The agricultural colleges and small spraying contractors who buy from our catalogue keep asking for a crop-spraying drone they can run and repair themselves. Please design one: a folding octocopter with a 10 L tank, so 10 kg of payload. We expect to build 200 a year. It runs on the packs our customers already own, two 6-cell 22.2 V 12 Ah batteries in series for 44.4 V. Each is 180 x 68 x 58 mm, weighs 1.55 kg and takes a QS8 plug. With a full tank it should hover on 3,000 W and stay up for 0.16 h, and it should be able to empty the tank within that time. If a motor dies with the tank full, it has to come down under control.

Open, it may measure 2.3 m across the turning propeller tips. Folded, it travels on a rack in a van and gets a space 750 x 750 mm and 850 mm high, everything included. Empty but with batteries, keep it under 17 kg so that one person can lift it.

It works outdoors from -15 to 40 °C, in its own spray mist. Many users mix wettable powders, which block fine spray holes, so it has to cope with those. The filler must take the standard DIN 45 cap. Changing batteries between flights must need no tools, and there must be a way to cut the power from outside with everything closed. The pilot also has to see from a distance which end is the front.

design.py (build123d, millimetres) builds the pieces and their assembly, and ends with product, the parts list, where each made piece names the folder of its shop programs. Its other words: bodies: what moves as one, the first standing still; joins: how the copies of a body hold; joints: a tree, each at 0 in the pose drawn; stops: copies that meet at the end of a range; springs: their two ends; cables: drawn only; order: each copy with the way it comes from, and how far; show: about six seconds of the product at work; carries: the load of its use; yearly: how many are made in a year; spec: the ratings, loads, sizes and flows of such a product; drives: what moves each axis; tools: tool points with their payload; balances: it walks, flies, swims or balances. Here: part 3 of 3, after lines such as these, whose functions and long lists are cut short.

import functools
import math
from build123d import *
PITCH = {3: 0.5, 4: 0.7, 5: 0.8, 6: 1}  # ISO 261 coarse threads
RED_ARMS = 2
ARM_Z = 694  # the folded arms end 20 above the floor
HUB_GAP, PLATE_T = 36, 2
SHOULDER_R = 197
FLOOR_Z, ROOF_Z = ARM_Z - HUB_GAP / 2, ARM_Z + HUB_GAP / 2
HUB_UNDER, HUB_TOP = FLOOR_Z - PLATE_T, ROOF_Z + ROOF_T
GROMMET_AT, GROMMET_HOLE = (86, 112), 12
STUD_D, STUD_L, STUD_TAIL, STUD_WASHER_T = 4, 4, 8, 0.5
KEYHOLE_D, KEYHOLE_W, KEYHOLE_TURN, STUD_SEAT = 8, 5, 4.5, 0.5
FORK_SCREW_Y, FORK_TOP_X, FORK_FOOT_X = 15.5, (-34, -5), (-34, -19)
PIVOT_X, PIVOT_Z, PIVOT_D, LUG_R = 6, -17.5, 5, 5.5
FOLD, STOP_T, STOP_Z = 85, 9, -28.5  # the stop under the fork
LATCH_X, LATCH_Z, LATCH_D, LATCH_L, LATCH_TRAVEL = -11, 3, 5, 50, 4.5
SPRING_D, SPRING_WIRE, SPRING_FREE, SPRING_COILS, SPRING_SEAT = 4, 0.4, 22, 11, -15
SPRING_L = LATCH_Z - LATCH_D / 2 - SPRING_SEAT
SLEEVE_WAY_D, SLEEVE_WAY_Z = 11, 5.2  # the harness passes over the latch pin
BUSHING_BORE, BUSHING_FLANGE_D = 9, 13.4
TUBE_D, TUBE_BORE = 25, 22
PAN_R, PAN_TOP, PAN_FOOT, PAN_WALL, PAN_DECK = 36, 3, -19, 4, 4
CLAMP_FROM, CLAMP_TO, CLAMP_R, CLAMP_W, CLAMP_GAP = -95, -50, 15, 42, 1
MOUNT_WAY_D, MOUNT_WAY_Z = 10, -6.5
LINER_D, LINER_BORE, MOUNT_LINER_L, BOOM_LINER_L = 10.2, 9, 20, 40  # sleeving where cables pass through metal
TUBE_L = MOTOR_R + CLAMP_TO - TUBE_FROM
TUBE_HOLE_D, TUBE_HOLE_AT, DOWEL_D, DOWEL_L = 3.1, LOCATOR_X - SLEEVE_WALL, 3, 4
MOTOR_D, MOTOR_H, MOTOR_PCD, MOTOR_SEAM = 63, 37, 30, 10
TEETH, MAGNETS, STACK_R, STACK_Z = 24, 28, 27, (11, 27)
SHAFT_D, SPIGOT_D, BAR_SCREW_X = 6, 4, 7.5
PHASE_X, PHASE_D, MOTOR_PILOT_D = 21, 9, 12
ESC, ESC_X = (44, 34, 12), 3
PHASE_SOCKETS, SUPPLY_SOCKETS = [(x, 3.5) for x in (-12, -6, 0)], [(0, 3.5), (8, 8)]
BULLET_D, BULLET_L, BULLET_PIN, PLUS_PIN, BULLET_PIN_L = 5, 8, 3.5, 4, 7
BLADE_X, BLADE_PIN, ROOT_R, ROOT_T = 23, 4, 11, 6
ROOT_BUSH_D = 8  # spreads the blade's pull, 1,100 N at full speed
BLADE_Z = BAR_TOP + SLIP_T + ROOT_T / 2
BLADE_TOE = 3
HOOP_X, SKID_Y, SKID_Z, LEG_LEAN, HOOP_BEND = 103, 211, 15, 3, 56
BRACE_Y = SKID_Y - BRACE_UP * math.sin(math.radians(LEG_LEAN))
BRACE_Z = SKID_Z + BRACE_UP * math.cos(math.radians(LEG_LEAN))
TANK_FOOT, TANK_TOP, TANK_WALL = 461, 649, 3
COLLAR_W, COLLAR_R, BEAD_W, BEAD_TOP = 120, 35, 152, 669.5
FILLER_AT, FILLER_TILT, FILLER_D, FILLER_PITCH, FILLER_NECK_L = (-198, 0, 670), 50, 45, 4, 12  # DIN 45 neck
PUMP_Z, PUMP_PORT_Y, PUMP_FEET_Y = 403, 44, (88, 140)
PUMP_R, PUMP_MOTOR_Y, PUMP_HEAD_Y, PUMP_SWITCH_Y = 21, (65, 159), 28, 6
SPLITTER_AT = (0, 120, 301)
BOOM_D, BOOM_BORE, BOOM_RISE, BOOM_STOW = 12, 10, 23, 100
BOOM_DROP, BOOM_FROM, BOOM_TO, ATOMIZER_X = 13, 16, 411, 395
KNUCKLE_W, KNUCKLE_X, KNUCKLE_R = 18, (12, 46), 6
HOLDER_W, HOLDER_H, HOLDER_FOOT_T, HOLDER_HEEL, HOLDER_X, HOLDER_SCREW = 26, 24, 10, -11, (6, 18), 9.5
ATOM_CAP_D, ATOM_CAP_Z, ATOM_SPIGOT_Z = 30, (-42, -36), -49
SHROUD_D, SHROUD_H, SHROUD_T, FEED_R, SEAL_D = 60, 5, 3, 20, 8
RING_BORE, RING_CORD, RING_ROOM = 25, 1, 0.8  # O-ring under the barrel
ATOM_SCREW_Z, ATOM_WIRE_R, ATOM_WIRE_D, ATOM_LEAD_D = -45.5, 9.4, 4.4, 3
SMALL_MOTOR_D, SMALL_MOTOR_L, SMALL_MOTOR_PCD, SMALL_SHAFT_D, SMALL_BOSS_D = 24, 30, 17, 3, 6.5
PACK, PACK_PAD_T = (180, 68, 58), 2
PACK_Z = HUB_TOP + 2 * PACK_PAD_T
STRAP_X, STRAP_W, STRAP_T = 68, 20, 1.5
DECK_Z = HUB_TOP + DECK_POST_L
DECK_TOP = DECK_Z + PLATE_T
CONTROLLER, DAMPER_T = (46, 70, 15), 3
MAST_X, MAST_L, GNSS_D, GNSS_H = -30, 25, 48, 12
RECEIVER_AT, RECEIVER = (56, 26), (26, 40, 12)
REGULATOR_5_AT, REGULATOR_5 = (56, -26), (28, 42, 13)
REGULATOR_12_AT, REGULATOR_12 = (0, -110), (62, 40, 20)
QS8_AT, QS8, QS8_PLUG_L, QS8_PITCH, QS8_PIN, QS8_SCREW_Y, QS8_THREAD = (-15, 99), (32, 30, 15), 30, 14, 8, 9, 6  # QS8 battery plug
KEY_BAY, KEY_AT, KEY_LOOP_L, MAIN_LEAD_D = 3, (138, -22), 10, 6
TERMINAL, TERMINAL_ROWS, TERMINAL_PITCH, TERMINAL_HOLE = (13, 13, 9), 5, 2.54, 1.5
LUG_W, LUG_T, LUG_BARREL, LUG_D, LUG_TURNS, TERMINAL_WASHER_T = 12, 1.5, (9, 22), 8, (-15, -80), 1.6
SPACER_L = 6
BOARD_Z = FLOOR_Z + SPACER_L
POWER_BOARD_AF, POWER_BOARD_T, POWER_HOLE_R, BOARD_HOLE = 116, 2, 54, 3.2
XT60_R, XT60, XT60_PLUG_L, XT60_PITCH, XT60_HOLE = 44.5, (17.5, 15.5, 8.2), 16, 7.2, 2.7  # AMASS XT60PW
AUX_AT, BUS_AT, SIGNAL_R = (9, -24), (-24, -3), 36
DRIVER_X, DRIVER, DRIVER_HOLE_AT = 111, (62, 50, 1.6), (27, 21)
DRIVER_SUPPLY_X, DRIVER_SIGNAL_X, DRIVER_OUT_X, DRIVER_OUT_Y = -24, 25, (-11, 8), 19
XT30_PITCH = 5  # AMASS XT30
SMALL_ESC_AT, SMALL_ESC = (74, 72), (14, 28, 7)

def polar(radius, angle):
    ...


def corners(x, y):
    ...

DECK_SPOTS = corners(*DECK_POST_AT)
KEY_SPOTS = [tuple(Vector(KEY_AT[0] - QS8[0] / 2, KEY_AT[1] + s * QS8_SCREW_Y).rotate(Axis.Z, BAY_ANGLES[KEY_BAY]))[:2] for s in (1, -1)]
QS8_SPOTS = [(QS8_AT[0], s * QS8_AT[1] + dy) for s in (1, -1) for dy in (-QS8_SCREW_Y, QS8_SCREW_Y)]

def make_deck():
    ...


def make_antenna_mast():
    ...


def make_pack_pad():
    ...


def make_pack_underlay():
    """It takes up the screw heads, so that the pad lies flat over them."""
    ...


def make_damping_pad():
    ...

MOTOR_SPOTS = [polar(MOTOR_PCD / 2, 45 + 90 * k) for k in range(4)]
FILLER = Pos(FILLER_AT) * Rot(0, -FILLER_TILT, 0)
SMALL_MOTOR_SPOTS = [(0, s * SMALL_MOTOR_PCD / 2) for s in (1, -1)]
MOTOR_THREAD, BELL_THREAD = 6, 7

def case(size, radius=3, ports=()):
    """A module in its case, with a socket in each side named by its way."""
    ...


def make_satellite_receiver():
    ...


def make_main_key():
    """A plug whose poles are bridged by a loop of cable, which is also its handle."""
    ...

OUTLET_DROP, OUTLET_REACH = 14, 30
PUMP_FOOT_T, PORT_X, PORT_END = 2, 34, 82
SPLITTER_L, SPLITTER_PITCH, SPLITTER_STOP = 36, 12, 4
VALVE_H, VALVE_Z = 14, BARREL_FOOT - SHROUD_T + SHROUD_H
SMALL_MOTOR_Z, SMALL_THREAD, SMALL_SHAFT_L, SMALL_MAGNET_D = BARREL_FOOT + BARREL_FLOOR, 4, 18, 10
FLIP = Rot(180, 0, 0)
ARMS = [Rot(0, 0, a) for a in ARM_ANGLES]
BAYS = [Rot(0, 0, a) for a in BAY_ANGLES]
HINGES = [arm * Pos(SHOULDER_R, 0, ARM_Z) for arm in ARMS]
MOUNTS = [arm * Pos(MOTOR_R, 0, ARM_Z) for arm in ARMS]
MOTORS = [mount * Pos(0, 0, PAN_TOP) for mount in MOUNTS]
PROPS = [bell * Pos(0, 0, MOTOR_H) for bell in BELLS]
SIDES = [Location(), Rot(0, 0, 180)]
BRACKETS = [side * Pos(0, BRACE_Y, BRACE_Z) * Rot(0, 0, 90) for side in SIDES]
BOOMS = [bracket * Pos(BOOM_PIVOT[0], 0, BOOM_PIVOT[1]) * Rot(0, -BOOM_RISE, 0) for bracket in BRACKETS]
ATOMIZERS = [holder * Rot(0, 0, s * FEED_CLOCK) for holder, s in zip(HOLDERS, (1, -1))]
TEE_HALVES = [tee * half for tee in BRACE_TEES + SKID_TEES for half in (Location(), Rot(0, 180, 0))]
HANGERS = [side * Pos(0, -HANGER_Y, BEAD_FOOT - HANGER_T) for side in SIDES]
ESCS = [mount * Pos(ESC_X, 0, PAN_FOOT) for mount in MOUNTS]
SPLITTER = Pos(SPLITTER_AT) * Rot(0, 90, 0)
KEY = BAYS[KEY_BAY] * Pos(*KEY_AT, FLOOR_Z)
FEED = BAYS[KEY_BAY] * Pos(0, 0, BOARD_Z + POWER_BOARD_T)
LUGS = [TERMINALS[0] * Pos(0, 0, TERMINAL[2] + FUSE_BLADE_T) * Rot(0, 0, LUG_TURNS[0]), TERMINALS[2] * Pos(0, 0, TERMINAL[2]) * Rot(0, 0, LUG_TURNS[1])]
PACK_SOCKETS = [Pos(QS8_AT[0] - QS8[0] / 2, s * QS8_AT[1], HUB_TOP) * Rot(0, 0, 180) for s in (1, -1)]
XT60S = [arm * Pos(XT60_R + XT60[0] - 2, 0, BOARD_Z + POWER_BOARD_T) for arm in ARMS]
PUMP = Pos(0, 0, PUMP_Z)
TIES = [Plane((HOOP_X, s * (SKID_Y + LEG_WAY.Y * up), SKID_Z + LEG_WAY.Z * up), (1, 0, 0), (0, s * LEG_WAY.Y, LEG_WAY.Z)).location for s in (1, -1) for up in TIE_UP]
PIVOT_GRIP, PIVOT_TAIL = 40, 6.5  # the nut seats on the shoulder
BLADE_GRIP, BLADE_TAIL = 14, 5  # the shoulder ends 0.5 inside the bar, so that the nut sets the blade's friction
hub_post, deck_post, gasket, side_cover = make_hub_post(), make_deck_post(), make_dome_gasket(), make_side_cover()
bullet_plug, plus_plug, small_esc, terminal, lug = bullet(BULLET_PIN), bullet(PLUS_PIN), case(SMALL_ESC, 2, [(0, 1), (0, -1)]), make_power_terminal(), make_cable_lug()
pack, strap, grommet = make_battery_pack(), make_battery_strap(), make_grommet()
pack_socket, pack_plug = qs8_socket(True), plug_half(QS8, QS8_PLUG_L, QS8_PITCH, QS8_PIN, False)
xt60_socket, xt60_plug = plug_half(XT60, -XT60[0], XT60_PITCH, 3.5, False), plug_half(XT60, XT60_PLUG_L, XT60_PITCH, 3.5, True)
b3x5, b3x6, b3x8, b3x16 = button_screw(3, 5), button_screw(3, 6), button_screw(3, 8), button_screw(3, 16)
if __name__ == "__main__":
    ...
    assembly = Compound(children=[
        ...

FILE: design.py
        *[Pos(x, y, HUB_UNDER) * FLIP * b3x6 for x, y in KEY_SPOTS],  # Key socket screw, thread lock
        KEY * make_main_key(),  # Main key-1
        *[Pos(x, y, FLOOR_Z) * small_esc for x, y in corners(*SMALL_ESC_AT)[:2]],  # Atomizer controller
        *[place * xt60_socket for place in XT60S],  # Arm socket
        *[place * xt60_plug for place in XT60S],  # Arm plug
        Pos(*REGULATOR_12_AT, FLOOR_Z) * case(REGULATOR_12, 3, [(1, 0), (0, 1)]),  # Spray regulator-1
        Pos(0, 0, HUB_TOP) * make_pack_underlay(),  # Pack underlay-1
        Pos(0, 0, HUB_TOP + PACK_PAD_T) * make_pack_pad(),  # Pack pad-1
        *[Pos(0, s * PACK[1] / 2, PACK_Z) * pack for s in (1, -1)],  # Battery pack
        *[Pos(s * STRAP_X, 0, ROOF_Z) * strap for s in (1, -1)],  # Battery strap
        *[place * pack_socket for place in PACK_SOCKETS],  # Battery socket
        *[Pos(x, y, ROOF_Z) * FLIP * b3x8 for x, y in QS8_SPOTS],  # Socket screw, thread lock
        *[place * pack_plug for place in PACK_SOCKETS],  # Battery plug
        *[Pos(x, y, HUB_TOP) * deck_post for x, y in DECK_SPOTS],  # Deck post
        *[Pos(x, y, ROOF_Z) * FLIP * b3x8 for x, y in DECK_SPOTS],  # Deck foot screw, thread lock
        Pos(0, 0, DECK_Z) * make_deck(),  # Deck-1
        *[Pos(x, y, DECK_TOP) * b3x8 for x, y in DECK_SPOTS],  # Deck top screw, thread lock
        Pos(0, 0, DECK_TOP) * make_damping_pad(),  # Damping pad-1
        Pos(0, 0, DECK_TOP + DAMPER_T) * case(CONTROLLER, 4, [(1, 0), (-1, 0.35), (0, 1), (0, -1)]),  # Flight controller-1
        Pos(*RECEIVER_AT, DECK_TOP) * case(RECEIVER, 2, [(-1, 0)]),  # Radio receiver-1
        Pos(*REGULATOR_5_AT, DECK_TOP) * case(REGULATOR_5, 2, [(-1, 0), (0, -1)]),  # Avionics regulator-1
        Pos(MAST_X, 0, DECK_TOP) * make_antenna_mast(),  # Antenna mast-1
        Pos(MAST_X, 0, DECK_Z) * FLIP * b3x8,  # Mast screw, thread lock-1
        Pos(MAST_X, 0, DECK_TOP + MAST_L) * make_satellite_receiver(),  # Satellite receiver-1
    ])

# ---------------------------------------------------------------- Product

UP, DOWN, HERE = [0, 0, 1], [0, 0, -1], Location()
EIGHT, TWO = range(len(ARMS)), range(len(SIDES))


def at(place, x=0, y=0, z=0):
    return [round(v, 3) for v in (place * Pos(x, y, z)).position]


def way(place, x=0, y=0, z=0):
    return [round(v, 5) for v in ((place * Pos(x, y, z)).position - place.position).normalized()]


def of(name, k=0, each=1):
    """The copies of a piece that belong to the k-th arm, side or clamp."""
    return [f"{name}-{k * each + n + 1}" for n in range(each)]


def one(name, k=0):
    return f"{name}-{k + 1}"


def tinted(name, k):
    return f"Red {name.lower()}-{k + 1}" if k < RED_ARMS else f"{name}-{k - RED_ARMS + 1}"


def blades(k):
    return of(f"Propeller blade {('CCW', 'CW')[k % 2]}", k // 2, 2)


def bullets(k):
    return [*of("Bullet plug", k, 4), one("Plus bullet plug", k)]


def put(copies, source=UP, travel=40, **more):
    return {"put": [copies] if isinstance(copies, str) else copies, "from": source, "travel": travel, **more}


def first(*copies):
    return {"put": list(copies)}


def built(name, steps, source=UP, travel=40):
    return [{"group": name, "steps": steps}, put("@" + name, source, travel)]


def made(folder, material, finish):
    return {"folder": folder, "material": material, "finish": finish}


def bought(name, finish, material, grams, **more):
    return {"bought": name, "finish": finish, "material": material, "grams": grams, **more}


def standard(name, *pieces, finish="stainless steel"):
    return {piece: {"bought": name, "finish": finish, "material": "stainless steel 304"} for piece in pieces}


def thread(d, start, end, male=False, pitch=None):
    return {"male": male, "d": d, "pitch": pitch or PITCH[d], "from": list(start), "to": list(end)}


def cable(d, finish, *legs):
    """Each leg is a body, a place, and points there; a point may carry its direction."""
    spots = [(body, at(place, *p[:3]), way(place, *p[3:]) if p[3:] else None) for body, place, *points in legs for p in points]
    steps = [(Vector(b[1]) - Vector(a[1])).normalized() for a, b in zip(spots, spots[1:])]
    chords = [(a + b).normalized() for a, b in zip(steps[:1] + steps, steps + steps[-1:])]
    return {"d": d, "finish": finish, "through": [[body, spot, given or [round(v, 4) for v in chord]] for (body, spot, given), chord in zip(spots, chords)]}


ALU, STRONG_ALU, BLACK, RED = "aluminium 6061-T6", "aluminium 7075-T6", "#16171b anodised", "#d8281e anodised"
LAMINATE, CARBON = "phenolic laminate", "#2b2e36 plastic"
BLADE_NYLON, BLADE_GREY = "PA6-GF30", "#566180 plastic"
MOTOR = "brushless outrunner motor 6316, 24N28P, 170 rpm/V, 44.4 V 900 W, sensorless"
SMALL_MOTOR = f"brushless inrunner motor 2430, 1200 rpm/V, 12 V 40 W, sensorless, shaft {SMALL_SHAFT_D} x {SMALL_SHAFT_L}"
PUMP_UNIT = "diaphragm pump 12 V 30 W, 2.5 L/min, with suppressed motor, pressure switch and strainer"
QS8_THREADS = [thread(3, (-QS8[0] / 2, s * QS8_SCREW_Y, 0), (-QS8[0] / 2, s * QS8_SCREW_Y, QS8_THREAD)) for s in (1, -1)]

PIECES = {
    "Lower plate": made("lower_plate", LAMINATE, CARBON),
    "Upper plate": made("upper_plate", LAMINATE, CARBON),
    "Deck": made("deck", LAMINATE, CARBON),
    "Hub post": made("hub_post", ALU, BLACK),
    "Inner post": made("inner_post", ALU, BLACK),
    "Deck post": made("deck_post", ALU, BLACK),
    "Antenna mast": made("antenna_mast", ALU, BLACK),
    "Side cover": made("side_cover", "PA6-GF30", "black plastic"),
    "Key cover": made("key_cover", "PA12", "black plastic"),
    "Dome": made("dome", "ASA", "#0b0b12 plastic"),
    "Dome gasket": made("dome_gasket", "foam", "black rubber"),
    "Pack underlay": made("pack_underlay", "foam", "black rubber"),
    "Pack pad": made("pack_pad", "foam", "black rubber"),
    "Damping pad": made("damping_pad", "foam", "grey rubber"),
    "Tank pad": made("tank_pad", "foam", "black rubber"),
    "Power board": made("power_board", "FR4", "green plastic"),
    "Spray driver": made("spray_driver", "FR4", "green plastic"),
    **{name: made(plain.lower().replace(" ", "_"), material, finish)
       for plain, material in (("Hinge fork", ALU), ("Hinge sleeve", STRONG_ALU), ("Motor mount", ALU), ("Mount cap", ALU), ("Mount lid", "aluminium 5052-H32"))
       for name, finish in ((plain, BLACK), ("Red " + plain.lower(), RED))},
    "Hinge bush": made("hinge_bush", "phosphor bronze", "bronze"),
    "Latch knob": made("latch_knob", ALU, RED),
    "Latch spring": made("latch_spring", "stainless spring steel 301", "stainless steel"),
    "Blade bar": made("blade_bar", ALU, RED),
    "Blade cap": made("blade_cap", ALU, RED),
    "Propeller blade CCW": made("blade_ccw", BLADE_NYLON, BLADE_GREY),
    "Propeller blade CW": made("blade_cw", BLADE_NYLON, BLADE_GREY),
    "Leg hoop": made("leg_hoop", ALU, BLACK),
    "Skid": made("skid", ALU, BLACK),
    "Brace": made("brace", ALU, BLACK),
    "Cross tube": made("cross_tube", ALU, BLACK),
    "Saddle": made("saddle", ALU, BLACK),
    "Hanger saddle": made("hanger_saddle", ALU, BLACK),
    "Pump saddle": made("pump_saddle", ALU, "#c9ccd1 anodised"),
    "Tee half": made("tee_half", "PA6-GF30", "black plastic"),
    "Skid sleeve": made("skid_sleeve", "foam", "#ee3f86 rubber"),
    "Tank": made("tank", "HDPE", "#e4e2de plastic"),
    "Tank hanger": made("tank_hanger", ALU, BLACK),
    "Boom bracket": made("boom_bracket", ALU, BLACK),
    "Boom knuckle": made("boom_knuckle", ALU, BLACK),
    "Boom presser": made("boom_presser", "stainless steel 303", "stainless steel"),
    "Boom tube": made("boom_tube", ALU, BLACK),
    "Atomizer holder": made("atomizer_holder", ALU, BLACK),
    "Hose plate": made("hose_plate", "aluminium 5052-H32", BLACK),
    "Atomizer cap": made("atomizer_cap", ALU, BLACK),
    "Atomizer barrel": made("atomizer_barrel", ALU, BLACK),
    "Atomizer shroud": made("atomizer_shroud", ALU, BLACK),
    "Atomizer spindle": made("atomizer_spindle", "stainless steel 303", "stainless steel"),
    "Atomizer cone": made("atomizer_cone", ALU, BLACK),

    "Arm tube": bought(f"clear-coated roll-wrapped carbon fibre tube {TUBE_D} x {TUBE_BORE} x {TUBE_L}, cut and cross-drilled", "#23262f plastic", "carbon fibre", 98),
    "Motor stator": bought(MOTOR, BLACK, ALU, 150, threads=[thread(4, (x, y, 0), (x, y, MOTOR_THREAD)) for x, y in MOTOR_SPOTS]),
    "Motor winding": bought(MOTOR, "copper", "copper", 75),
    "Motor bearing": bought(MOTOR, "steel", "stainless steel 420", 4),
    "Motor rotor": bought(MOTOR, BLACK, ALU, 125, threads=[thread(3, (s * BAR_SCREW_X, 0, MOTOR_H), (s * BAR_SCREW_X, 0, MOTOR_H - BELL_THREAD)) for s in (1, -1)]),
    "Speed controller": bought("potted speed controller, 12S 50 V 40 A, with bullet and signal sockets", "black plastic", "PA6", 45),
    "Bullet plug": bought(f"gold-plated bullet plug {BULLET_PIN} mm, 40 A, in shrink sleeving", "black plastic", "brass C360", 0.7),
    "Plus bullet plug": bought(f"gold-plated bullet plug {PLUS_PIN} mm, 50 A, in shrink sleeving", "red plastic", "brass C360", 0.9),
    "Cable bushing": bought(f"nylon snap bushing {SLEEVE_WAY_D} x {BUSHING_BORE}", "black plastic", "PA6", 0.3),
    "Mount dowel": bought(f"stainless dowel pin {DOWEL_D} m6 x {DOWEL_L}, to DIN 7", "stainless steel", "stainless steel 303", 0.2),
    "Blade bush": bought(f"bronze moulding insert {BLADE_PIN} x {ROOT_BUSH_D} x {ROOT_T}, plain bore, knurled outside", "bronze", "phosphor bronze", 2),
    "Hinge pivot": bought("shoulder screw 5 x 40, M4, class 12.9, zinc flake", "zinc steel", "alloy steel 42CrMo4", 8, threads=[thread(4, (0, 0, -PIVOT_GRIP), (0, 0, -PIVOT_GRIP - PIVOT_TAIL), True)]),
    "Blade bolt": bought("shoulder screw 4 x 14, M3, class 12.9, zinc flake", "zinc steel", "alloy steel 42CrMo4", 2, threads=[thread(3, (0, 0, -BLADE_GRIP), (0, 0, -BLADE_GRIP - BLADE_TAIL), True)]),
    "Blade washer": bought("PTFE friction washer 4 x 16 x 0.5", "white plastic", "PTFE", 0.2),
    "Latch pin": bought(f"hardened stainless dowel pin {LATCH_D} x {LATCH_L}, to ISO 8734 C1", "stainless steel", "stainless steel 420", 7.6),
    "Boom friction washer": bought("nylon washer 4.3 x 12 x 1, to DIN 9021", "white plastic", "PA6", 0.1),
    "Boom disc spring": bought("disc spring 12 x 4.2 x 0.6, stainless, 500 N", "stainless steel", "stainless spring steel 301", 0.5),
    "Dome screw, nylon patch": bought("shoulder screw 4 x 4, M3, stainless, blackened", "black", "stainless steel 303", 1.4, threads=[thread(3, (0, 0, -STUD_L), (0, 0, -STUD_L - STUD_TAIL), True)]),

    "Board standoff": bought("hexagon standoff M3 x 6, tapped through", "stainless steel", "stainless steel 303", 1, threads=[thread(3, (0, 0, 0), (0, 0, SPACER_L))]),
    "Cable tie": bought("cable tie 100 x 2.5, weatherproof", "black plastic", "PA6", 0.2),
    "Skid band": bought("hook-and-loop tape 25 mm, wound", "#d6cf12 plastic", "fabric", 4),
    "Battery strap": bought("hook-and-loop battery strap 20 x 450", "black rubber", "fabric", 10),
    **{name: bought("cable grommet 12 x 9, EPDM", "black rubber", "rubber EPDM", 1) for name in ("Grommet", "Boom grommet")},
    "Window grommet": bought("grommet strip for 3 mm sheet, 147 long, EPDM", "black rubber", "rubber EPDM", 1.5),
    "Barrel O-ring": {"bought": f"ORING {RING_BORE}x{RING_CORD}", "material": "rubber FKM"},
    "Mount cable liner": bought(f"silicone sleeving {LINER_D} x {LINER_BORE} x {MOUNT_LINER_L}", "black rubber", "silicone", 0.4),
    "Boom cable liner": bought(f"silicone sleeving {LINER_D} x {LINER_BORE} x {BOOM_LINER_L}", "black rubber", "silicone", 0.8),
    "Lead seal": bought("cable grommet 4.4 x 3, EPDM", "black rubber", "rubber EPDM", 0.2),
    "Battery pack": bought("lithium polymer battery 6S 22.2 V 12 Ah, 25 C, 1.3 milliohm a cell, with protection board and thermistor", "#2a5db0 plastic", "PVC", 1550),
    "Battery socket": bought("QS8 male socket with mounting foot, 150 A, 300 A for seconds", "black plastic", "PA6", 24, threads=QS8_THREADS),
    "Battery plug": bought("QS8-S female anti-spark plug, 150 A, 300 A for seconds", "black plastic", "PA6", 20),
    "Key socket": bought("QS8-S female anti-spark socket with mounting foot, 150 A, 300 A for seconds", "black plastic", "PA6", 24, threads=QS8_THREADS),
    "Main key": bought("QS8 loop key, a male plug bridged with 8 AWG cable, 150 A, 300 A for seconds", "black plastic", "PA6", 26),
    "Main fuse": bought("MIDI bolt-down fuse 150 A 58 V, M6", "grey plastic", "PA6", 5),
    "Power terminal": bought("25-pin screw terminal for circuit boards, M6, 250 A, tinned", "zinc steel", "brass C360", 12, threads=[thread(6, (0, 0, 0), (0, 0, TERMINAL[2]))]),
    "Cable lug": bought("crimp ring lug 10 mm2, M6, tinned", "zinc steel", "copper", 4),
    "Arm socket": bought("XT60PW-F board socket, 45 A", "yellow plastic", "PA6", 4),
    "Arm plug": bought("XT60 plug, 45 A", "yellow plastic", "PA6", 4),
    "Spray regulator": bought("potted DC-DC converter, 20 to 60 V in, 12 V 20 A out", "aluminium", ALU, 90),
    "Atomizer controller": bought("potted brushless speed controller, 12 V 10 A, current limit set to 4.5 A", "black plastic", "PA6", 6),
    "Avionics regulator": bought("power module, 20 to 60 V in, 5 V 3 A out, with voltage sensor", "black plastic", "ABS", 28),
    "Flight controller": bought("flight controller 5 V 3 W, with gyros, accelerometers and barometer", "#3a3f47 plastic", "ABS", 85),
    "Radio receiver": bought("radio receiver 2.4 GHz, 5 V", "black plastic", "ABS", 15),
    "Satellite receiver": bought("GNSS receiver with compass, 5 V", "white plastic", "ABS", 35, threads=[thread(3, (0, 0, 0), (0, 0, -5), True)]),
    "Filler neck": bought("spin-weld filler neck DIN 45, HDPE", "white plastic", "HDPE", 9, threads=[thread(FILLER_D, (0, 0, 0), (0, 0, -10), True, FILLER_PITCH)]),
    "Filler cap": bought("vented screw cap DIN 45, with seal", "black plastic", "PP", 10, threads=[thread(FILLER_D, (0, 0, -9), (0, 0, 0), False, FILLER_PITCH)]),
    "Tank outlet": bought("spin-weld elbow for 8 mm hose, HDPE", "white plastic", "HDPE", 4),
    "Pump motor": bought(PUMP_UNIT, "#dcdfe3 paint", "steel DC01", 230),
    "Pump rotor": bought(PUMP_UNIT, "copper", "steel C45", 170),
    "Pump head": bought(PUMP_UNIT, "#d9c414 plastic", "PP", 85),
    "Pump pressure switch": bought(PUMP_UNIT, "#cfd0cc plastic", "PP", 20),
    "Pump outlet": bought(PUMP_UNIT, "#f0560f plastic", "PP", 16),
    "Pump strainer": bought(PUMP_UNIT, "white plastic", "PP", 8),
    "Hose splitter": bought("push-in Y fitting for 6 mm hose", "black plastic", "PBT-GF30", 9),
    "Anti-drip valve": bought("push-in check valve M5 for 6 mm hose, opens at 0.3 bar", "black plastic", "acetal (POM)", 2, threads=[thread(5, (0, 0, 0), (0, 0, -SHROUD_H), True)]),
    "Atomizer motor": bought(SMALL_MOTOR, "zinc steel", "steel DC01", 40, threads=[thread(3, (x, y, 0), (x, y, SMALL_THREAD)) for x, y in SMALL_MOTOR_SPOTS]),
    "Atomizer armature": bought(SMALL_MOTOR, "steel", "stainless steel 420", 14),
    "Shaft seal": bought("lip seal 3 x 8 x 3, FKM", "black rubber", "rubber FKM", 0.3),
    **standard("ISO7380 M3x6", "Lid screw, thread lock", "Barrel screw, thread lock", "Key socket screw, thread lock"),
    **standard("ISO7380 M3x8", "Post foot screw, thread lock", "Post top screw, thread lock", "Fork top screw, thread lock", "Fork foot screw, thread lock",
               "Deck foot screw, thread lock", "Deck top screw, thread lock", "Mast screw, thread lock", "Hose plate screw, thread lock", "Socket screw, thread lock"),
    **standard("ISO7380 M3x8", "Shroud screw, thread lock"),  # the compound also seals their holes
    **standard("ISO7380 M3x5", "Tube locating screw, thread lock", finish="black"),
    **standard("ISO7380 M3x16", "Side cover screw, thread lock", finish="black"),
    **standard("ISO7380 M3x16", "Board screw, thread lock"),
    **standard("ISO7380 M4x8", "Motor screw, thread lock", "Pump screw, thread lock"),
    **standard("ISO7380 M4x10", "Hanger screw, thread lock"),
    **standard("ISO7380 M6x10", "Terminal screw, nylon patch"),
    **standard("ISO4762 M3x12", "Mount cap screw, thread lock", finish="black"),
    **standard("ISO4762 M3x25", "Bar screw, thread lock"),
    **standard("ISO4762 M4x20", "Pinch screw, thread lock", "Saddle screw, thread lock"),
    **standard("ISO4762 M4x22", "Hoop screw, thread lock"),
    **standard("ISO4762 M4x30", "Boom bolt"),
    **standard("ISO4026 M3x4", "Spindle set screw, thread lock"),
    **standard("ISO4026 M4x5", "Bracket set screw, thread lock", "Holder set screw, thread lock", finish="black"),
    **standard("TAPPING 2.9x13", "Tee screw", finish="black"),
    **standard("ISO10511 M3", "Blade nut", "Board nut"),
    **standard("ISO10511 M4", "Pivot nut", "Boom nut"),
    **standard("DIN1587 M4", "Cone nut, thread lock"),
    **standard("ISO7089 M3", "Dome spacer"),
    **standard("ISO7089 M4", "Hoop washer"),
    **standard("ISO7089 M5", "Pivot washer"),
    **standard("ISO7089 M6", "Terminal washer"),
}

BODIES, JOINTS, STOPS, SPRINGS, DRIVES = {"frame": ["Lower plate-1"]}, [], [], [], []
JOINS = [
    ["Tank outlet-1", "Tank-1", "weld"], ["Filler neck-1", "Tank-1", "weld"],  # spin-welded
    ["Tank pad-1", "Lower plate-1", "glue"], *[[strip, "Upper plate-1", "glue"] for strip in of("Dome gasket", 0, 8)],
    ["Pack underlay-1", "Upper plate-1", "glue"], ["Pack pad-1", "Pack underlay-1", "glue"],
    ["Damping pad-1", "Deck-1", "glue"], ["Flight controller-1", "Damping pad-1", "glue"],  # double-sided tape, as under the next five
    *[[copy, "Lower plate-1", "glue"] for copy in of("Atomizer controller", 0, 2)],
    ["Radio receiver-1", "Deck-1", "glue"], ["Avionics regulator-1", "Deck-1", "glue"], ["Spray regulator-1", "Lower plate-1", "glue"],
    *[[strap, pack, "tie"] for strap in of("Battery strap", 0, 2) for pack in of("Battery pack", 0, 2)],
    *[[copy, "Power board-1", "solder"] for copy in of("Power terminal", 0, 3)],
    *[["Dome-1", copy, "snap"] for copy in of("Dome screw, nylon patch", 0, 4)],
    ["Main key-1", "Key socket-1", "press"],  # held by its sprung contacts
    *[[half, one("Leg hoop", k), "clamp"] for k in TWO for half in of("Saddle", k, 2) + of("Hanger saddle", k, 2)],
    *[[half, "Cross tube-1", "clamp"] for half in of("Saddle", 2, 2) + of("Pump saddle", 0, 2)],
    *[[half, held, "clamp"] for k in range(8) for half in of("Tee half", k, 2)
      for held in (one("Leg hoop", (k + k // 2) % 2), one("Brace" if k < 4 else "Skid", k // 2 % 2))],
    *[[one("Skid sleeve", k), one("Skid", k // 2), "press"] for k in range(4)],  # stretched on
    *[[copy, "Leg hoop-1", "tie"] for copy in of("Cable tie", 0, 4)],
]
BLADE_OPEN, BLADE_RANGE = 90 + BLADE_TOE, [0, 207]
ROTOR_RPM, ATOMIZER_RPM, PUMP_RPM = 5000, 12000, 3000
PEAK_THRUST = 55

for k, (hinge, motor, prop) in enumerate(zip(HINGES, MOTORS, PROPS)):
    n, arm_fork, arm_sleeve = k + 1, tinted("Hinge fork", k), tinted("Hinge sleeve", k)
    BODIES[f"latch {n}"] = [one("Latch pin", k), *of("Latch knob", k, 2)]
    BODIES[f"arm {n}"] = [arm_sleeve, *(tinted(name, k) for name in ("Motor mount", "Mount cap", "Mount lid")),
                          *(one(name, k) for name in ("Arm tube", "Pinch screw, thread lock", "Tube locating screw, thread lock", "Cable bushing", "Mount dowel", "Mount cable liner")),
                          *(one(name, k) for name in ("Speed controller", "Plus bullet plug", "Motor stator", "Motor winding")), *of("Bullet plug", k, 4),
                          *of("Hinge bush", k, 2), *of("Motor bearing", k, 2), *of("Mount cap screw, thread lock", k, 4), *of("Lid screw, thread lock", k, 3), *of("Motor screw, thread lock", k, 4)]
    BODIES[f"rotor {n}"] = [*(one(name, k) for name in ("Motor rotor", "Blade bar", "Blade cap")),
                            *of("Bar screw, thread lock", k, 2), *of("Blade washer", k, 4), *of("Blade bolt", k, 2), *of("Blade nut", k, 2)]
    JOINTS += [
        {"name": f"latch {n}", "type": "slide", "on": "frame", "moves": f"latch {n}", "at": at(hinge, LATCH_X, 0, LATCH_Z), "axis": DOWN, "range": [0, LATCH_TRAVEL]},
        {"name": f"fold {n}", "type": "hinge", "on": "frame", "moves": f"arm {n}", "at": at(hinge, PIVOT_X, 0, PIVOT_Z), "axis": way(hinge, y=1), "range": [0, FOLD],
         "after": {f"latch {n}": LATCH_TRAVEL}, "holds_by": [one("Latch pin", k), arm_sleeve], "lifted": True},
        {"name": f"rotor {n}", "type": "hinge", "on": f"arm {n}", "moves": f"rotor {n}", "at": at(motor, z=MOTOR_H / 2), "axis": (UP, DOWN)[k % 2]},
    ]
    for j, (letter, sign) in enumerate((("a", 1), ("b", -1))):
        BODIES[f"blade {n}{letter}"] = [blades(k)[j], one("Blade bush", 2 * k + j)]
        JOINS.append([blades(k)[j], one("Blade bush", 2 * k + j), "overmould"])
        JOINTS.append({"name": f"blade {n}{letter}", "type": "hinge", "on": f"rotor {n}", "moves": f"blade {n}{letter}", "at": at(prop, sign * BLADE_X, 0, BLADE_Z),
                       "axis": [0, 0, -sign], "range": BLADE_RANGE, "holds_by": [one("Blade washer", 4 * k + 2 * j), blades(k)[j]]})
    STOPS += [{"joint": f"fold {n}", "at": angle, "between": [arm_sleeve, arm_fork]} for angle in (0, FOLD)]
    STOPS += [{"joint": f"latch {n}", "at": travel, "between": [one("Latch pin", k), arm_fork]} for travel in (0, LATCH_TRAVEL)]
    SPRINGS += [{"copy": copy, "from": ["frame", at(hinge, LATCH_X, s * FORK_SCREW_Y, SPRING_SEAT)], "to": [f"latch {n}", at(hinge, LATCH_X, s * FORK_SCREW_Y, SPRING_SEAT + SPRING_L)]}
                for copy, s in zip(of("Latch spring", k, 2), (1, -1))]
    DRIVES.append({"joint": f"rotor {n}", "by": [one("Motor stator", k), one("Motor rotor", k)], "rated": 1.1, "peak": 1.6, "speed": 6 * ROTOR_RPM})
    JOINS += [*([copy, one("Latch pin", k), "press"] for copy in of("Latch knob", k, 2)), *([copy, arm_sleeve, "press"] for copy in of("Hinge bush", k, 2)),
              *([one("Arm tube", k), tinted(name, k), "clamp"] for name in ("Hinge sleeve", "Motor mount", "Mount cap")),
              *([one(name, k), tinted("Motor mount", k), "press"] for name in ("Mount cable liner", "Mount dowel")), [one("Cable bushing", k), arm_sleeve, "press"],
              *([copy, one("Speed controller", k), "press"] for copy in bullets(k)),  # held by their sprung pins
              [one("Speed controller", k), tinted("Mount lid", k), "glue"],  # thermal adhesive
              [one("Arm socket", k), "Power board-1", "solder"], [one("Arm plug", k), one("Arm socket", k), "press"]]  # the plug is held by its sprung contacts

for k, (boom, atomizer) in enumerate(zip(BOOMS, ATOMIZERS)):
    n = k + 1
    BODIES[f"boom {n}"] = [*(one(name, k) for name in ("Boom knuckle", "Boom tube", "Atomizer holder", "Hose plate", "Boom grommet", "Holder set screw, thread lock", "Atomizer cap",
                                                       "Atomizer barrel", "Atomizer motor", "Atomizer shroud", "Shaft seal", "Barrel O-ring", "Anti-drip valve", "Boom cable liner", "Lead seal")),
                           *of("Hose plate screw, thread lock", k, 6), *of("Barrel screw, thread lock", k, 2), *of("Shroud screw, thread lock", k, 2)]
    BODIES[f"atomizer {n}"] = [one(name, k) for name in ("Atomizer armature", "Atomizer spindle", "Atomizer cone", "Cone nut, thread lock")] + of("Spindle set screw, thread lock", k, 2)
    JOINTS += [
        {"name": f"boom {n}", "type": "hinge", "on": "frame", "moves": f"boom {n}", "at": at(boom), "axis": way(boom, y=-1), "range": [0, BOOM_STOW - BOOM_RISE],
         "holds_by": [one("Boom friction washer", 2 * k), one("Boom knuckle", k)]},  # two disc springs press with 1,000 N, for 2.2 N m
        {"name": f"atomizer {n}", "type": "hinge", "on": f"boom {n}", "moves": f"atomizer {n}", "at": at(atomizer, z=SMALL_MOTOR_Z), "axis": way(atomizer, z=1)},
    ]
    STOPS += [{"joint": f"boom {n}", "at": angle, "between": [one("Boom knuckle", k), one("Boom bracket", k)]} for angle in (0, BOOM_STOW - BOOM_RISE)]
    # The motor gives 0.008 N m an ampere; flinging half of the pump's full flow off the cone takes 0.022 N m
    DRIVES.append({"joint": f"atomizer {n}", "by": [one("Atomizer motor", k), one("Atomizer armature", k)], "rated": 0.025, "peak": 0.035, "speed": 6 * ATOMIZER_RPM})
    JOINS += [[one("Skid band", k), one("Skid", k), "tie"],
              [one("Battery plug", k), one("Battery socket", k), "press"],  # held by its sprung contacts
              [one("Shaft seal", k), one("Atomizer shroud", k), "press"], [one("Lead seal", k), one("Atomizer cap", k), "press"],  # both drawn as squeezed
              [one("Boom cable liner", k), one("Boom knuckle", k), "press"],
              *([one("Boom tube", k), one(name, k), "glue"] for name in ("Boom knuckle", "Atomizer holder"))]  # epoxy

BODIES["pump"] = ["Pump rotor-1"]
JOINTS.append({"name": "pump", "type": "hinge", "on": "frame", "moves": "pump", "at": at(PUMP, y=sum(PUMP_MOTOR_Y) / 2), "axis": [0, 1, 0]})
DRIVES.append({"joint": "pump", "by": ["Pump motor-1", "Pump rotor-1"], "rated": 0.07, "peak": 0.25, "speed": 6 * PUMP_RPM})

# Rails
#   44.4 V, 68 to 78 A hovering with a full tank, 168 A at full throttle, 234 A with every drive at its peak: two like packs in series, QS8 plugs with
#   plus on the +y pole, 8 AWG leads, main key, 150 A main fuse (it holds 234 A for over a minute), power board.
#   The main key is plugged last, from outside, with the dome shut; pulling it cuts every drive.
#   All 8 AWG leads run beside their return, and from the battery sockets on under the upper plate, so that their fields cancel at the compass.
#   5 V, 3 A: avionics regulator, 1 A fuse on the power board; feeds the flight controller, which feeds the radio and satellite receivers.
#   12 V, 20 A: spray regulator, 7 A fuse on the power board; a 16 AWG pair feeds the spray driver, which takes 18 A at its peak.
#   The regulators' other leads are two-core.
# Loads
#   Rotor motors, 21 A each at full throttle and 28.5 A at peak torque: a 40 A fuse and an XT60 plug on the power board, a braided 14 AWG pair, the speed
#   controller in the mount, three phase leads. The pair and a twisted signal lead pass over the latch pin and through a bushing, and lie coiled in
#   the tube for the 43 mm that the fold takes. The controller senses position; there is no brake or encoder.
#   Atomizers, 3.1 A each and 4.5 A at peak: a 5 A fuse on the spray driver, a controller in the hub, a three-core lead down the front hoop.
#   Pump, 2.5 A and 9 A at peak: a 10 A fuse and a transistor on the spray driver, a two-core lead down the front hoop.
#   The flight controller reaches the power board by a ten-core lead and the spray driver by a three-core lead; the radio disarms it.
X, BACK, POLE = (1, 0, 0), (-1, 0, 0), QS8_PITCH / 2
BOARD_TOP, QS8_Z, DECK_WIRE_Z = BOARD_Z + POWER_BOARD_T, HUB_TOP + QS8[2] / 2, DECK_TOP + DAMPER_T + CONTROLLER[2] / 2
HOSE_OUT, HOSE_Z, LEAD_Z = ATOMIZER_X + HOLDER_X[1] + PLATE_T + 2, -BOOM_DROP - 1.5, -BOOM_DROP + 3
COIL_FROM, COIL_R, COIL_PITCH, COIL_TURNS = 62, 7.5, 78, 6
PAIR, MAIN_Z, PAN_WIRE_Z = MAIN_LEAD_D + 0.2, ROOF_Z - 8, PAN_FOOT + ESC[2] + 1.5
LUG_END = (LUG_BARREL[0] + 3, 0, LUG_D / 2 + 0.2)


def coil(start):
    """Quarter turns of a lead's slack in the arm's tube, from the angle at which it starts."""
    spots = [(COIL_FROM + n * COIL_PITCH / 4, *polar(COIL_R, start + 90 * n)) for n in range(4 * COIL_TURNS)]
    return [(x, y, z, COIL_PITCH / math.tau, -z, y) for x, y, z in spots]


def lane(middle, side):
    """The left (1) or right (-1) lead of a pair, whose middle is given by x, y, z, heading, slope and the leads' distance."""
    return [(*(Vector(x, y, z) + Vector(*polar(side * apart / 2, heading + 90))), *polar(1, heading), slope) for x, y, z, heading, slope, apart in middle]


def mirrored(points):
    return [(x, -y, z, u, -v, w) for x, y, z, u, v, w in points]


def backward(points):
    return [(x, y, z, -u, -v, -w) for x, y, z, u, v, w in points[::-1]]


CABLES = []
for k, (hinge, place, esc_place) in enumerate(zip(HINGES, MOUNTS, ESCS)):
    arm, plug_x, liner_end = f"arm {k + 1}", XT60_R + XT60[0] - 2 + XT60_PLUG_L - SHOULDER_R, CLAMP_TO + MOUNT_LINER_L
    for d, finish, y, start, in_hub, in_pan in (
            (6, "black rubber", -1, -90, [(plug_x, 0, -6, *X), (-86, -1, -13, *X)], []),
            (2, "white rubber", 3.1, -52, [(SIGNAL_R - SHOULDER_R, 0, -3, *UP), (SIGNAL_R + 8 - SHOULDER_R, 1, 4, *X), (-70, 3.1, 4, *X)], [(ESC_X - ESC[0] / 2 + 4, 1.5, PAN_FOOT + ESC[2] / 2, *X)])):
        CABLES.append(cable(d, finish, ("frame", hinge, *in_hub, (2 * LATCH_X, y, 10, *X)), (arm, hinge, (1.5, y, SLEEVE_WAY_Z + 0.4, 1, 0, -0.26), *coil(start)),
                            (arm, place, (CLAMP_TO - 5, y, MOUNT_WAY_Z, *X), (liner_end, y, MOUNT_WAY_Z, *X), *in_pan)))

    # The pair leaves its braid in the pan. All five leads are long enough to be plugged with the lid let down
    plug_y = ESC[1] / 2 + BULLET_L - 3
    for finish, (x, z), y, over in zip(("black rubber", "red rubber"), SUPPLY_SOCKETS, (-2.5, 0.5), ((-18, -13.5), (-14, -11))):
        CABLES.append(cable(3.5, finish, (arm, place, (liner_end, y, MOUNT_WAY_Z, *X), (*over, PAN_WIRE_Z + 0.3, 0.6, -1, 0)), (arm, esc_place, (x - BULLET_D / 2, -plug_y, z, 1, 0, -0.5))))
    for finish, (x, z), y in zip(("red rubber", "blue rubber", "black rubber"), PHASE_SOCKETS, (-2.5, 0, 2.5)):
        CABLES.append(cable(2.5, finish, (arm, esc_place, (x, plug_y, z + BULLET_D / 2, *UP)),
                            (arm, place, (ESC_X + x, plug_y - 7.5, PAN_WIRE_Z, 0, -1, 0), (PHASE_X - 7.5, y, PAN_WIRE_Z, *X), (PHASE_X, y, PAN_WIRE_Z + 7.5, *UP),
                             (PHASE_X, y, PAN_TOP + STACK_Z[0] - 2.5, *UP))))

# From a socket's tails down its window, and round the inner post
TAILS = [(QS8_AT[0] + QS8[0] / 2, QS8_AT[1], QS8_Z, 0, 0, QS8_PITCH), (24, 100, ROOF_Z + 3.5, -4, -0.8, 9), (42, 91.5, MAIN_Z + 1.5, -48, -0.25, PAIR),
         (48.5, 75, MAIN_Z, -90, 0, PAIR), (44.5, 62, MAIN_Z, -125, 0, PAIR)]
ACROSS = [(31, 40, MAIN_Z, -118, 0, PAIR), (19, 0, MAIN_Z + 1, -90, 0, PAIR)]
KEY_TAILS = [(58, -13.5, 15, -12, 0, PAIR), (77, -17.5, 12, -12, -0.4, PAIR), (KEY_AT[0] - QS8[0], KEY_AT[1], FLOOR_Z + QS8[2] / 2 - BOARD_TOP, 0, 0, QS8_PITCH)]
CABLES += [
    # Series link, from the first pack's plus to the second's minus
    cable(MAIN_LEAD_D, "blue rubber", ("frame", HERE, *lane(TAILS + ACROSS, 1), *backward(mirrored(lane(TAILS + ACROSS[:1], 1))))),
    cable(MAIN_LEAD_D, "black rubber", ("frame", HERE, *lane(TAILS, -1)), ("frame", LUGS[1], (LUG_BARREL[1], *LUG_END[1:], *BACK), (*LUG_END, *BACK))),
    cable(MAIN_LEAD_D, "red rubber", ("frame", HERE, *mirrored(lane(TAILS + ACROSS[:1], -1))), ("frame", FEED, (-12, -5, 21), (20, -9, 21), *lane(KEY_TAILS, -1))),
    cable(MAIN_LEAD_D, "red rubber", ("frame", LUGS[0], (*LUG_END, *X), (LUG_BARREL[1], *LUG_END[1:], *X)), ("frame", FEED, *lane(KEY_TAILS, 1))),
]

for k, s in enumerate((1, -1)):
    nose = QS8_AT[0] - QS8[0] / 2 - QS8_PLUG_L
    pack_lead = [(-PACK[0] / 2, s * PACK[1] / 2, QS8_Z + 8, 180, 0, PAIR), (-112, s * 56, QS8_Z + 6, s * 90, -0.1, PAIR), (-97, s * 86, QS8_Z + 2, s * 42, -0.1, PAIR),
                 (nose, s * QS8_AT[1], QS8_Z, 0, 0, QS8_PITCH)]
    CABLES += [cable(MAIN_LEAD_D, finish, ("frame", HERE, *lane(pack_lead, side))) for finish, side in (("red rubber", 1), ("black rubber", -1))]

    # The splitter hangs in its three hoses, and gives way as the booms fold
    boom, atomizer, body = BOOMS[k], ATOMIZERS[k], f"boom {k + 1}"
    under = [(0, SPLITTER_AT[1] + s * 26, BRACE_Z - 19, 0, s, 0)] + ([] if s > 0 else [(0, 10, BRACE_Z - 11), (0, -110, BRACE_Z - 12)])
    CABLES.append(cable(6, "black rubber", ("frame", SPLITTER, *((x, s * SPLITTER_PITCH / 2, 0, *BACK) for x in (-SPLITTER_STOP, -SPLITTER_L / 2))), ("frame", HERE, *under), ("frame", BRACKETS[k], (-12, 0, -22, *X), (6, 0, -23, *X)),
                        (body, boom, (KNUCKLE_X[0] + 2, 0, HOSE_Z, *X), (HOSE_OUT, 0, HOSE_Z, *X)),
                        (body, atomizer, (48, -14 * s, -30, *DOWN), (FEED_R, 0, VALVE_Z + VALVE_H, -0.5, 0, -1))))
    gx, gy = GROMMET_AT
    leg = [(gx, s * (gy + 1.8), FLOOR_Z + 4, *DOWN), (gx, s * (gy + 1.8), HUB_UNDER - 3, *DOWN), (HOOP_X - 11, s * 140, 649, 0.11, s * 0.65, -0.75),
           (HOOP_X - 9, s * 181, 611, 0, s * 0.05, -1)]
    tied = [("frame", place, (-8.5, 1.5 * s, 0, *DOWN)) for place in TIES[2 * k:2 * k + 2][::-1]]
    ports = [(SMALL_ESC_AT[0], s * (SMALL_ESC_AT[1] + end * SMALL_ESC[1] / 2), FLOOR_Z + SMALL_ESC[2] / 2, 0, s, 0) for end in (-1, 1)]
    CABLES.append(cable(3, "grey rubber", ("frame", HERE, (DRIVER_X + DRIVER_OUT_X[0], s * DRIVER_OUT_Y, BOARD_Z + 11, *UP), (DRIVER_X - 22, s * 34, ROOF_Z - 8, -0.7, s, 0), ports[0])))
    CABLES.append(cable(ATOM_LEAD_D, "black rubber", ("frame", HERE, ports[1], (gx - 4, s * (gy - 7), FLOOR_Z + 13, 0.45, s, 0), *leg), *tied,
                        ("frame", HERE, (HOOP_X - 9, s * (BRACE_Y - 2), BRACE_Z + 60, 0, s * 0.05, -1), (HOOP_X - 36, s * (BRACE_Y + 5), BRACE_Z + 12),
                         (40, s * (BRACE_Y + 13), BRACE_Z - 4), (16, s * (BRACE_Y + 17), BRACE_Z - 30)),
                        ("frame", BRACKETS[k], (20, 0, -8, 0.1, 0, 1)),
                        (body, boom, (KNUCKLE_X[0] + 2, 0, LEAD_Z, *X), (HOSE_OUT, 0, LEAD_Z, *X), (HOSE_OUT + 12, 7 * s, LEAD_Z - 16, *DOWN)),
                        (body, atomizer, (ATOM_WIRE_R, 0, ATOM_CAP_Z[1] + 1, *DOWN), (ATOM_WIRE_R, 0, SMALL_MOTOR_Z + SMALL_MOTOR_L, *DOWN))))

gx, gy = GROMMET_AT
CABLES += [
    # Regulators
    cable(3.5, "red rubber", ("frame", HERE, (*AUX_AT, BOARD_TOP + 8, *UP), (7, -37, BOARD_TOP + 20, -0.15, -1, 0), (0, REGULATOR_12_AT[1] + REGULATOR_12[1] / 2, FLOOR_Z + REGULATOR_12[2] / 2, 0, -1, 0))),
    *(cable(3, finish, ("frame", HERE, (REGULATOR_12[0] / 2, REGULATOR_12_AT[1] + 2 * s, FLOOR_Z + REGULATOR_12[2] / 2, *X), (64 - 2 * s, -78, ARM_Z - 2 + s),
                        (DRIVER_X - 28, -13, ROOF_Z - 6 + 2 * s, 0.4, 1, 0), (DRIVER_X + DRIVER_SUPPLY_X, s * XT30_PITCH / 2, BOARD_Z + 11, *DOWN)))
      for finish, s in (("red rubber", 1), ("black rubber", -1))),
    cable(3, "red rubber", ("frame", HERE, (-AUX_AT[0], AUX_AT[1], BOARD_TOP + 8, *UP), (-6, -42, ROOF_Z - 7), (24, -104, ROOF_Z - 10), (36, -115, HUB_TOP + 2, *UP), (42, -92, DECK_Z - 6),
                            (48, -72, DECK_TOP + 7, 0.3, 1, 0), (REGULATOR_5_AT[0], REGULATOR_5_AT[1] - REGULATOR_5[1] / 2, DECK_TOP + REGULATOR_5[2] / 2, 0, 1, 0))),
    cable(2, "red rubber", ("frame", HERE, (REGULATOR_5_AT[0] - REGULATOR_5[0] / 2, REGULATOR_5_AT[1], DECK_TOP + REGULATOR_5[2] / 2, *BACK), (CONTROLLER[0] / 2, -2, DECK_WIRE_Z, *BACK))),
    # Signals
    cable(2, "white rubber", ("frame", HERE, (RECEIVER_AT[0] - RECEIVER[0] / 2, RECEIVER_AT[1], DECK_TOP + RECEIVER[2] / 2, *BACK), (CONTROLLER[0] / 2, 2, DECK_WIRE_Z, *BACK))),
    cable(2, "black rubber", ("frame", HERE, (MAST_X - 10, 12, DECK_TOP + MAST_L, *DOWN), (-CONTROLLER[0] / 2, 12, DECK_WIRE_Z, *X))),
    cable(4, "grey rubber", ("frame", HERE, (0, -CONTROLLER[1] / 2, DECK_WIRE_Z, 0, -1, 0), (9, -88, DECK_TOP + 6), (24, -110, 751), (28, -115, HUB_TOP + 2, *DOWN), (17, -106, ROOF_Z - 10, -1, 0.9, 0),
                             (-22, -17, ROOF_Z - 6, -0.15, 1, 0), (*BUS_AT, BOARD_TOP + 8, *DOWN))),
    cable(2.5, "white rubber", ("frame", HERE, (0, CONTROLLER[1] / 2, DECK_WIRE_Z, 0, 1, 0), (8, 86, DECK_TOP + 5), (34, 110, 749), (43, 115, HUB_TOP + 2, *DOWN), (64, 100, ROOF_Z - 6),
                                (DRIVER_X + 16, 16, ROOF_Z - 5), (DRIVER_X + DRIVER_SIGNAL_X, 0, BOARD_Z + 9, *DOWN))),
    # Pump lead
    cable(3, "black rubber", ("frame", HERE, (DRIVER_X + DRIVER_OUT_X[1], DRIVER_OUT_Y, BOARD_Z + 11, *UP), (DRIVER_X + 3, 33, ROOF_Z - 9, 0, 1, 0), (gx + 6, gy - 18, ARM_Z + 3), (gx, gy - 1.8, FLOOR_Z + 4, *DOWN), (gx, gy - 1.8, HUB_UNDER - 4, *DOWN),
                              (HOOP_X - 17, 137, 650, 0.05, 0.67, -0.74), (HOOP_X - 12, 177.5, 611, 0, 0.05, -1)), *(("frame", place, (-8.5, -1.5, 0, *DOWN)) for place in TIES[1::-1]),
          ("frame", HERE, (40, 180, PUMP_Z), (8, PUMP_MOTOR_Y[1], PUMP_Z, 0, -1, 0))),
    # Suction hose, 8 x 11, on two barbs; pressure hoses, 4 x 6, in push-in fittings
    cable(11, "white rubber", ("frame", HERE, (-OUTLET_REACH, 0, TANK_FOOT - OUTLET_DROP, *BACK), (6 - PORT_END, -6, TANK_FOOT - OUTLET_DROP, *BACK),
                               (-PORT_END - 28, PUMP_PORT_Y / 2 - 3, PUMP_Z + 22, 0, 1, -0.9), (6 - PORT_END, PUMP_PORT_Y, PUMP_Z, *X))),
    cable(6, "black rubber", ("frame", HERE, (PORT_END, PUMP_PORT_Y, PUMP_Z, *X), (104, 52, 376, -0.1, 0.4, -1), (75, 82, 306), (22, 112, 261, -1, 0.35, 0)),
          ("frame", SPLITTER, (SPLITTER_L / 2, 0, 0, *BACK), (SPLITTER_STOP, 0, 0, *BACK))),
]

ORDER = [first("Lower plate-1"), put(of("Hub post", 0, 8) + of("Inner post", 0, 4)), put(of("Post foot screw, thread lock", 0, 12), DOWN), put(of("Grommet", 0, 2))]
for k, hinge in enumerate(HINGES):
    ORDER += built(f"fork {k + 1}", [first(tinted("Hinge fork", k)), put(of("Latch spring", k, 2)), put(one("Latch pin", k), way(hinge, y=1), 60),
                                     *(put(copy, way(hinge, y=s), 15) for copy, s in zip(of("Latch knob", k, 2), (1, -1)))])
ORDER += [
    put(of("Fork foot screw, thread lock", 0, 32), DOWN), put(of("Board screw, thread lock", 0, 8), DOWN), put(of("Board standoff", 0, 8)),
    *built("power board", [first("Power board-1"), put(of("Arm socket", 0, 8) + of("Power terminal", 0, 3))]),
    put("Spray driver-1"), put(of("Board nut", 0, 8)), put(["Spray regulator-1", *of("Atomizer controller", 0, 2)]),
    put("Key socket-1"), put(of("Key socket screw, thread lock", 0, 2), DOWN), put("Tank pad-1", DOWN),
    put(of("Saddle", 0, 4), DOWN), put(of("Leg hoop", 0, 2), DOWN), put(of("Hanger saddle", 0, 4), DOWN), put(of("Hoop washer", 0, 8)), put(of("Hoop screw, thread lock", 0, 8)),
    *built("tank", [first("Tank-1"), put("Tank outlet-1", DOWN), put("Filler neck-1", way(FILLER, z=1), 15), put("Filler cap-1", way(FILLER, z=1), 15)], DOWN, 680),
    *(step for k, place in enumerate(HANGERS) for step in ({"put": [one("Tank hanger", k)], "path": [at(SIDES[k], y=-60), [0, 0, -1], at(SIDES[k], y=-90)]},
                                                              put(of("Hanger screw, thread lock", k, 2), way(place, y=-1), 15))),
    *built("cross frame", [
        first("Cross tube-1"), *(put(one("Boom bracket", k), way(place, 1)) for k, place in enumerate(BRACKETS)), put(of("Brace", 0, 2), [1, 0, 0], 120), put(of("Bracket set screw, thread lock", 0, 4), DOWN),
        put(of("Pump saddle", 0, 2)), put(of("Saddle", 2, 2), DOWN), put(of("Saddle screw, thread lock", 0, 4), DOWN),
        put([one(name) for name in ("Pump motor", "Pump rotor", "Pump head", "Pump pressure switch", "Pump outlet", "Pump strainer")]), put(of("Pump screw, thread lock", 0, 4), UP, 60)], DOWN, 440),
    put(of("Skid", 0, 2), DOWN),
    *(put(one("Tee half", k), way(half, z=1), 20) for k, half in enumerate(TEE_HALVES)),
    *(put(one("Tee screw", k), way(half, z=1), 20) for k, half in enumerate(TEE_HALVES)),
    *(put(one("Skid sleeve", 2 * k + j), way(side, s), 110) for k, side in enumerate(SIDES) for j, s in enumerate((1, -1))),
    {"put": of("Skid band", 0, 2), "in_place": "wound"}, {"put": of("Cable tie", 0, 4), "in_place": "tied"}, put("Hose splitter-1", DOWN),
]
for k, (boom, atomizer) in enumerate(zip(BOOMS, ATOMIZERS)):
    up, down = way(atomizer, z=1), way(atomizer, z=-1)
    ORDER += built(f"boom {k + 1}", [
        first(one("Boom knuckle", k)), put(one("Boom tube", k), way(boom, 1)), put(one("Boom cable liner", k), way(boom, -1), 45),
        put(one("Atomizer holder", k), way(boom, 1)), *built(f"hose plate {k + 1}", [first(one("Hose plate", k)), put(one("Boom grommet", k), way(boom, 1), 10)], way(boom, 1), 15),
        put(of("Hose plate screw, thread lock", k, 6), way(boom, 1), 15),
        *built(f"atomizer {k + 1}", [
            first(one("Atomizer barrel", k)), put([one("Atomizer motor", k), one("Atomizer armature", k)], up, 70), put(one("Barrel O-ring", k), down),
            *built(f"shroud {k + 1}", [first(one("Atomizer shroud", k)), put(one("Shaft seal", k), down), put(one("Anti-drip valve", k), up)], down),
            put(of("Shroud screw, thread lock", k, 2), down), put(one("Atomizer spindle", k), down),
            *(put(copy, way(atomizer, s), 15) for copy, s in zip(of("Spindle set screw, thread lock", k, 2), (1, -1))),
            put(one("Atomizer cone", k), down), put(one("Cone nut, thread lock", k), down), put(one("Atomizer cap", k), up), put(one("Lead seal", k), up, 15),
            *(put(copy, way(atomizer, y=s), 15) for copy, s in zip(of("Barrel screw, thread lock", k, 2), (1, -1)))], down),
        put(one("Holder set screw, thread lock", k), way(boom, -1), 15)], way(boom, 1))
    ORDER += [put(of("Boom friction washer", k, 2), UP, 20), *(put(copy, way(boom, y=1), 15) for copy in (one("Boom presser", k), *of("Boom disc spring", k, 2))),
              put(one("Boom bolt", k), way(boom, y=1)), put(one("Boom nut", k), way(boom, y=-1), 15)]
for k, hinge in enumerate(HINGES):
    ORDER += built(f"arm {k + 1}", [
        first(tinted("Motor mount", k)), put(one("Mount dowel", k), DOWN, 10), put([one("Motor stator", k), one("Motor winding", k), *of("Motor bearing", k, 2), one("Motor rotor", k)]), put(of("Motor screw, thread lock", k, 4), DOWN),
        *built(f"lid {k + 1}", [first(tinted("Mount lid", k)), put(one("Speed controller", k)), put(bullets(k)[:3], way(hinge, y=1), 10), put(bullets(k)[3:], way(hinge, y=-1), 10)], DOWN),
        put(of("Lid screw, thread lock", k, 3), DOWN),
        put(one("Mount cable liner", k), way(hinge, -1), 80), put(one("Arm tube", k)), put(tinted("Mount cap", k)), put(of("Mount cap screw, thread lock", k, 4)),
        *built(f"sleeve {k + 1}", [first(tinted("Hinge sleeve", k)), put(one("Cable bushing", k), way(hinge, -1), 25),
                                   *(put(copy, way(hinge, y=s), 15) for copy, s in zip(of("Hinge bush", k, 2), (1, -1)))], way(hinge, -1), 55),
        put(one("Tube locating screw, thread lock", k)), put(one("Pinch screw, thread lock", k), way(hinge, y=1), 25)], UP, 60)
    ORDER += [*(put(copy, way(hinge, y=s), 15) for copy, s in zip(of("Pivot washer", k, 2), (1, -1))),
              put(one("Hinge pivot", k), way(hinge, y=1), 50), put(one("Pivot nut", k), way(hinge, y=-1), 15), put(one("Arm plug", k), way(hinge, 1), 10)]
ORDER += [
    put([*of("Side cover", 0, 7), "Key cover-1"]), *(put(one("Side cover screw, thread lock", k), way(bay, 1), 25) for k, bay in enumerate(BAYS)),
    *built("upper plate", [first("Upper plate-1"), put(of("Deck post", 0, 4)), put(of("Deck foot screw, thread lock", 0, 4), DOWN), put(of("Battery socket", 0, 2)), put(of("Socket screw, thread lock", 0, 4), DOWN),
                           put(of("Window grommet", 0, 2)), put("Pack underlay-1"), put(of("Dome gasket", 0, 8))]),
    put(of("Fork top screw, thread lock", 0, 32)), put(of("Post top screw, thread lock", 0, 8)), put(of("Dome spacer", 0, 4)), put(of("Dome screw, nylon patch", 0, 4)),
    # The main leads are bolted on through the upper plate's opening
    put("Main fuse-1"), put(of("Cable lug", 0, 2)), put(of("Terminal washer", 0, 3)), put(of("Terminal screw, nylon patch", 0, 3)), put("Pack pad-1"),
    *built("deck", [first("Deck-1"), put("Antenna mast-1"), put("Mast screw, thread lock-1", DOWN), put("Damping pad-1"),
                    put(["Flight controller-1", "Radio receiver-1", "Avionics regulator-1"]), put("Satellite receiver-1")]),
    put(of("Deck top screw, thread lock", 0, 4)), *({"put": [copy], "path": [[0, 4.5 * s, 0], [-250, 0, 0]]} for copy, s in zip(of("Battery pack", 0, 2), (1, -1))),
    {"put": of("Battery strap", 0, 2), "in_place": "threaded"}, put(of("Battery plug", 0, 2), [-1, 0, 0], 12),
    put("Dome-1", UP, 130, turn={"at": [0, 0, HUB_TOP], "axis": UP, "angle": KEYHOLE_TURN}),
]
for k in EIGHT:
    washers = of("Blade washer", k, 4)
    bushed = [built(copy.lower(), [first(bush), put(copy, UP, 10)]) for copy, bush in zip(blades(k), of("Blade bush", k, 2))]
    ORDER += built(f"propeller {k + 1}", [first(one("Blade bar", k)), put(washers[::2]), *(step for steps in bushed[::1 if k % 2 else -1] for step in steps), put(washers[1::2]),
                                          put(one("Blade cap", k)), put(of("Blade bolt", k, 2)), put(of("Blade nut", k, 2), DOWN)])
    ORDER.append(put(of("Bar screw, thread lock", k, 2)))
ORDER.append(put("Main key-1", way(KEY, 1), 40))


def every(joint, value, count=EIGHT):
    return {joint.format(k + 1): value for k in count}


def running(turns):
    return {**every("rotor {}", 360 * turns), **every("atomizer {}", 720 * turns, TWO), "pump": 360 * turns}

product = {
    "name": "Folding octocopter crop spraying drone, 10 L",
    "yearly": 200,
    "pieces": PIECES,
    "bodies": BODIES,
    "joins": JOINS,
    "joints": JOINTS,
    "stops": STOPS,
    "springs": SPRINGS,
    "drives": DRIVES,
    "tools": [{"on": "Tank-1", "at": [0, 0, BEAD_TOP], "payload_kg": 10}],
    "balances": True,
    "carries": [{"on": ["Tank-1"], "newtons": 100}],
    "cables": CABLES,
    "order": ORDER,
    "show": [
        {"move": {**every("blade {}a", BLADE_OPEN), **every("blade {}b", BLADE_OPEN)}, "seconds": 0.8},
        {"move": running(4), "seconds": 2.6, "steady": True},
        {"move": {**every("blade {}a", 0), **every("blade {}b", 0), **every("latch {}", LATCH_TRAVEL)}, "seconds": 0.7},
        {"move": {**every("fold {}", 60), **every("boom {}", BOOM_STOW - BOOM_RISE, TWO)}, "seconds": 1.2},
        {"move": {**every("fold {}", 0), **every("boom {}", 0, TWO)}, "seconds": 1},
        {"move": every("latch {}", 0), "seconds": 0.2},
    ],
    "spec": {"grams": 15900, "volts": 44.4, "watts": 3000, "run_hours": 0.16, "use": "outdoor", "celsius": [-15, 40], "rpm": 3800,
             "loads": [{"on": "Red motor mount-1", "newtons": PEAK_THRUST, "way": UP, "at": at(MOTORS[0])}],
             "flows": [{"of": "water", "bar": 0.03, "in": at(FILLER, z=-8), "out": [3 - OUTLET_REACH, 0, TANK_FOOT - OUTLET_DROP], "bore": 6}]},
}
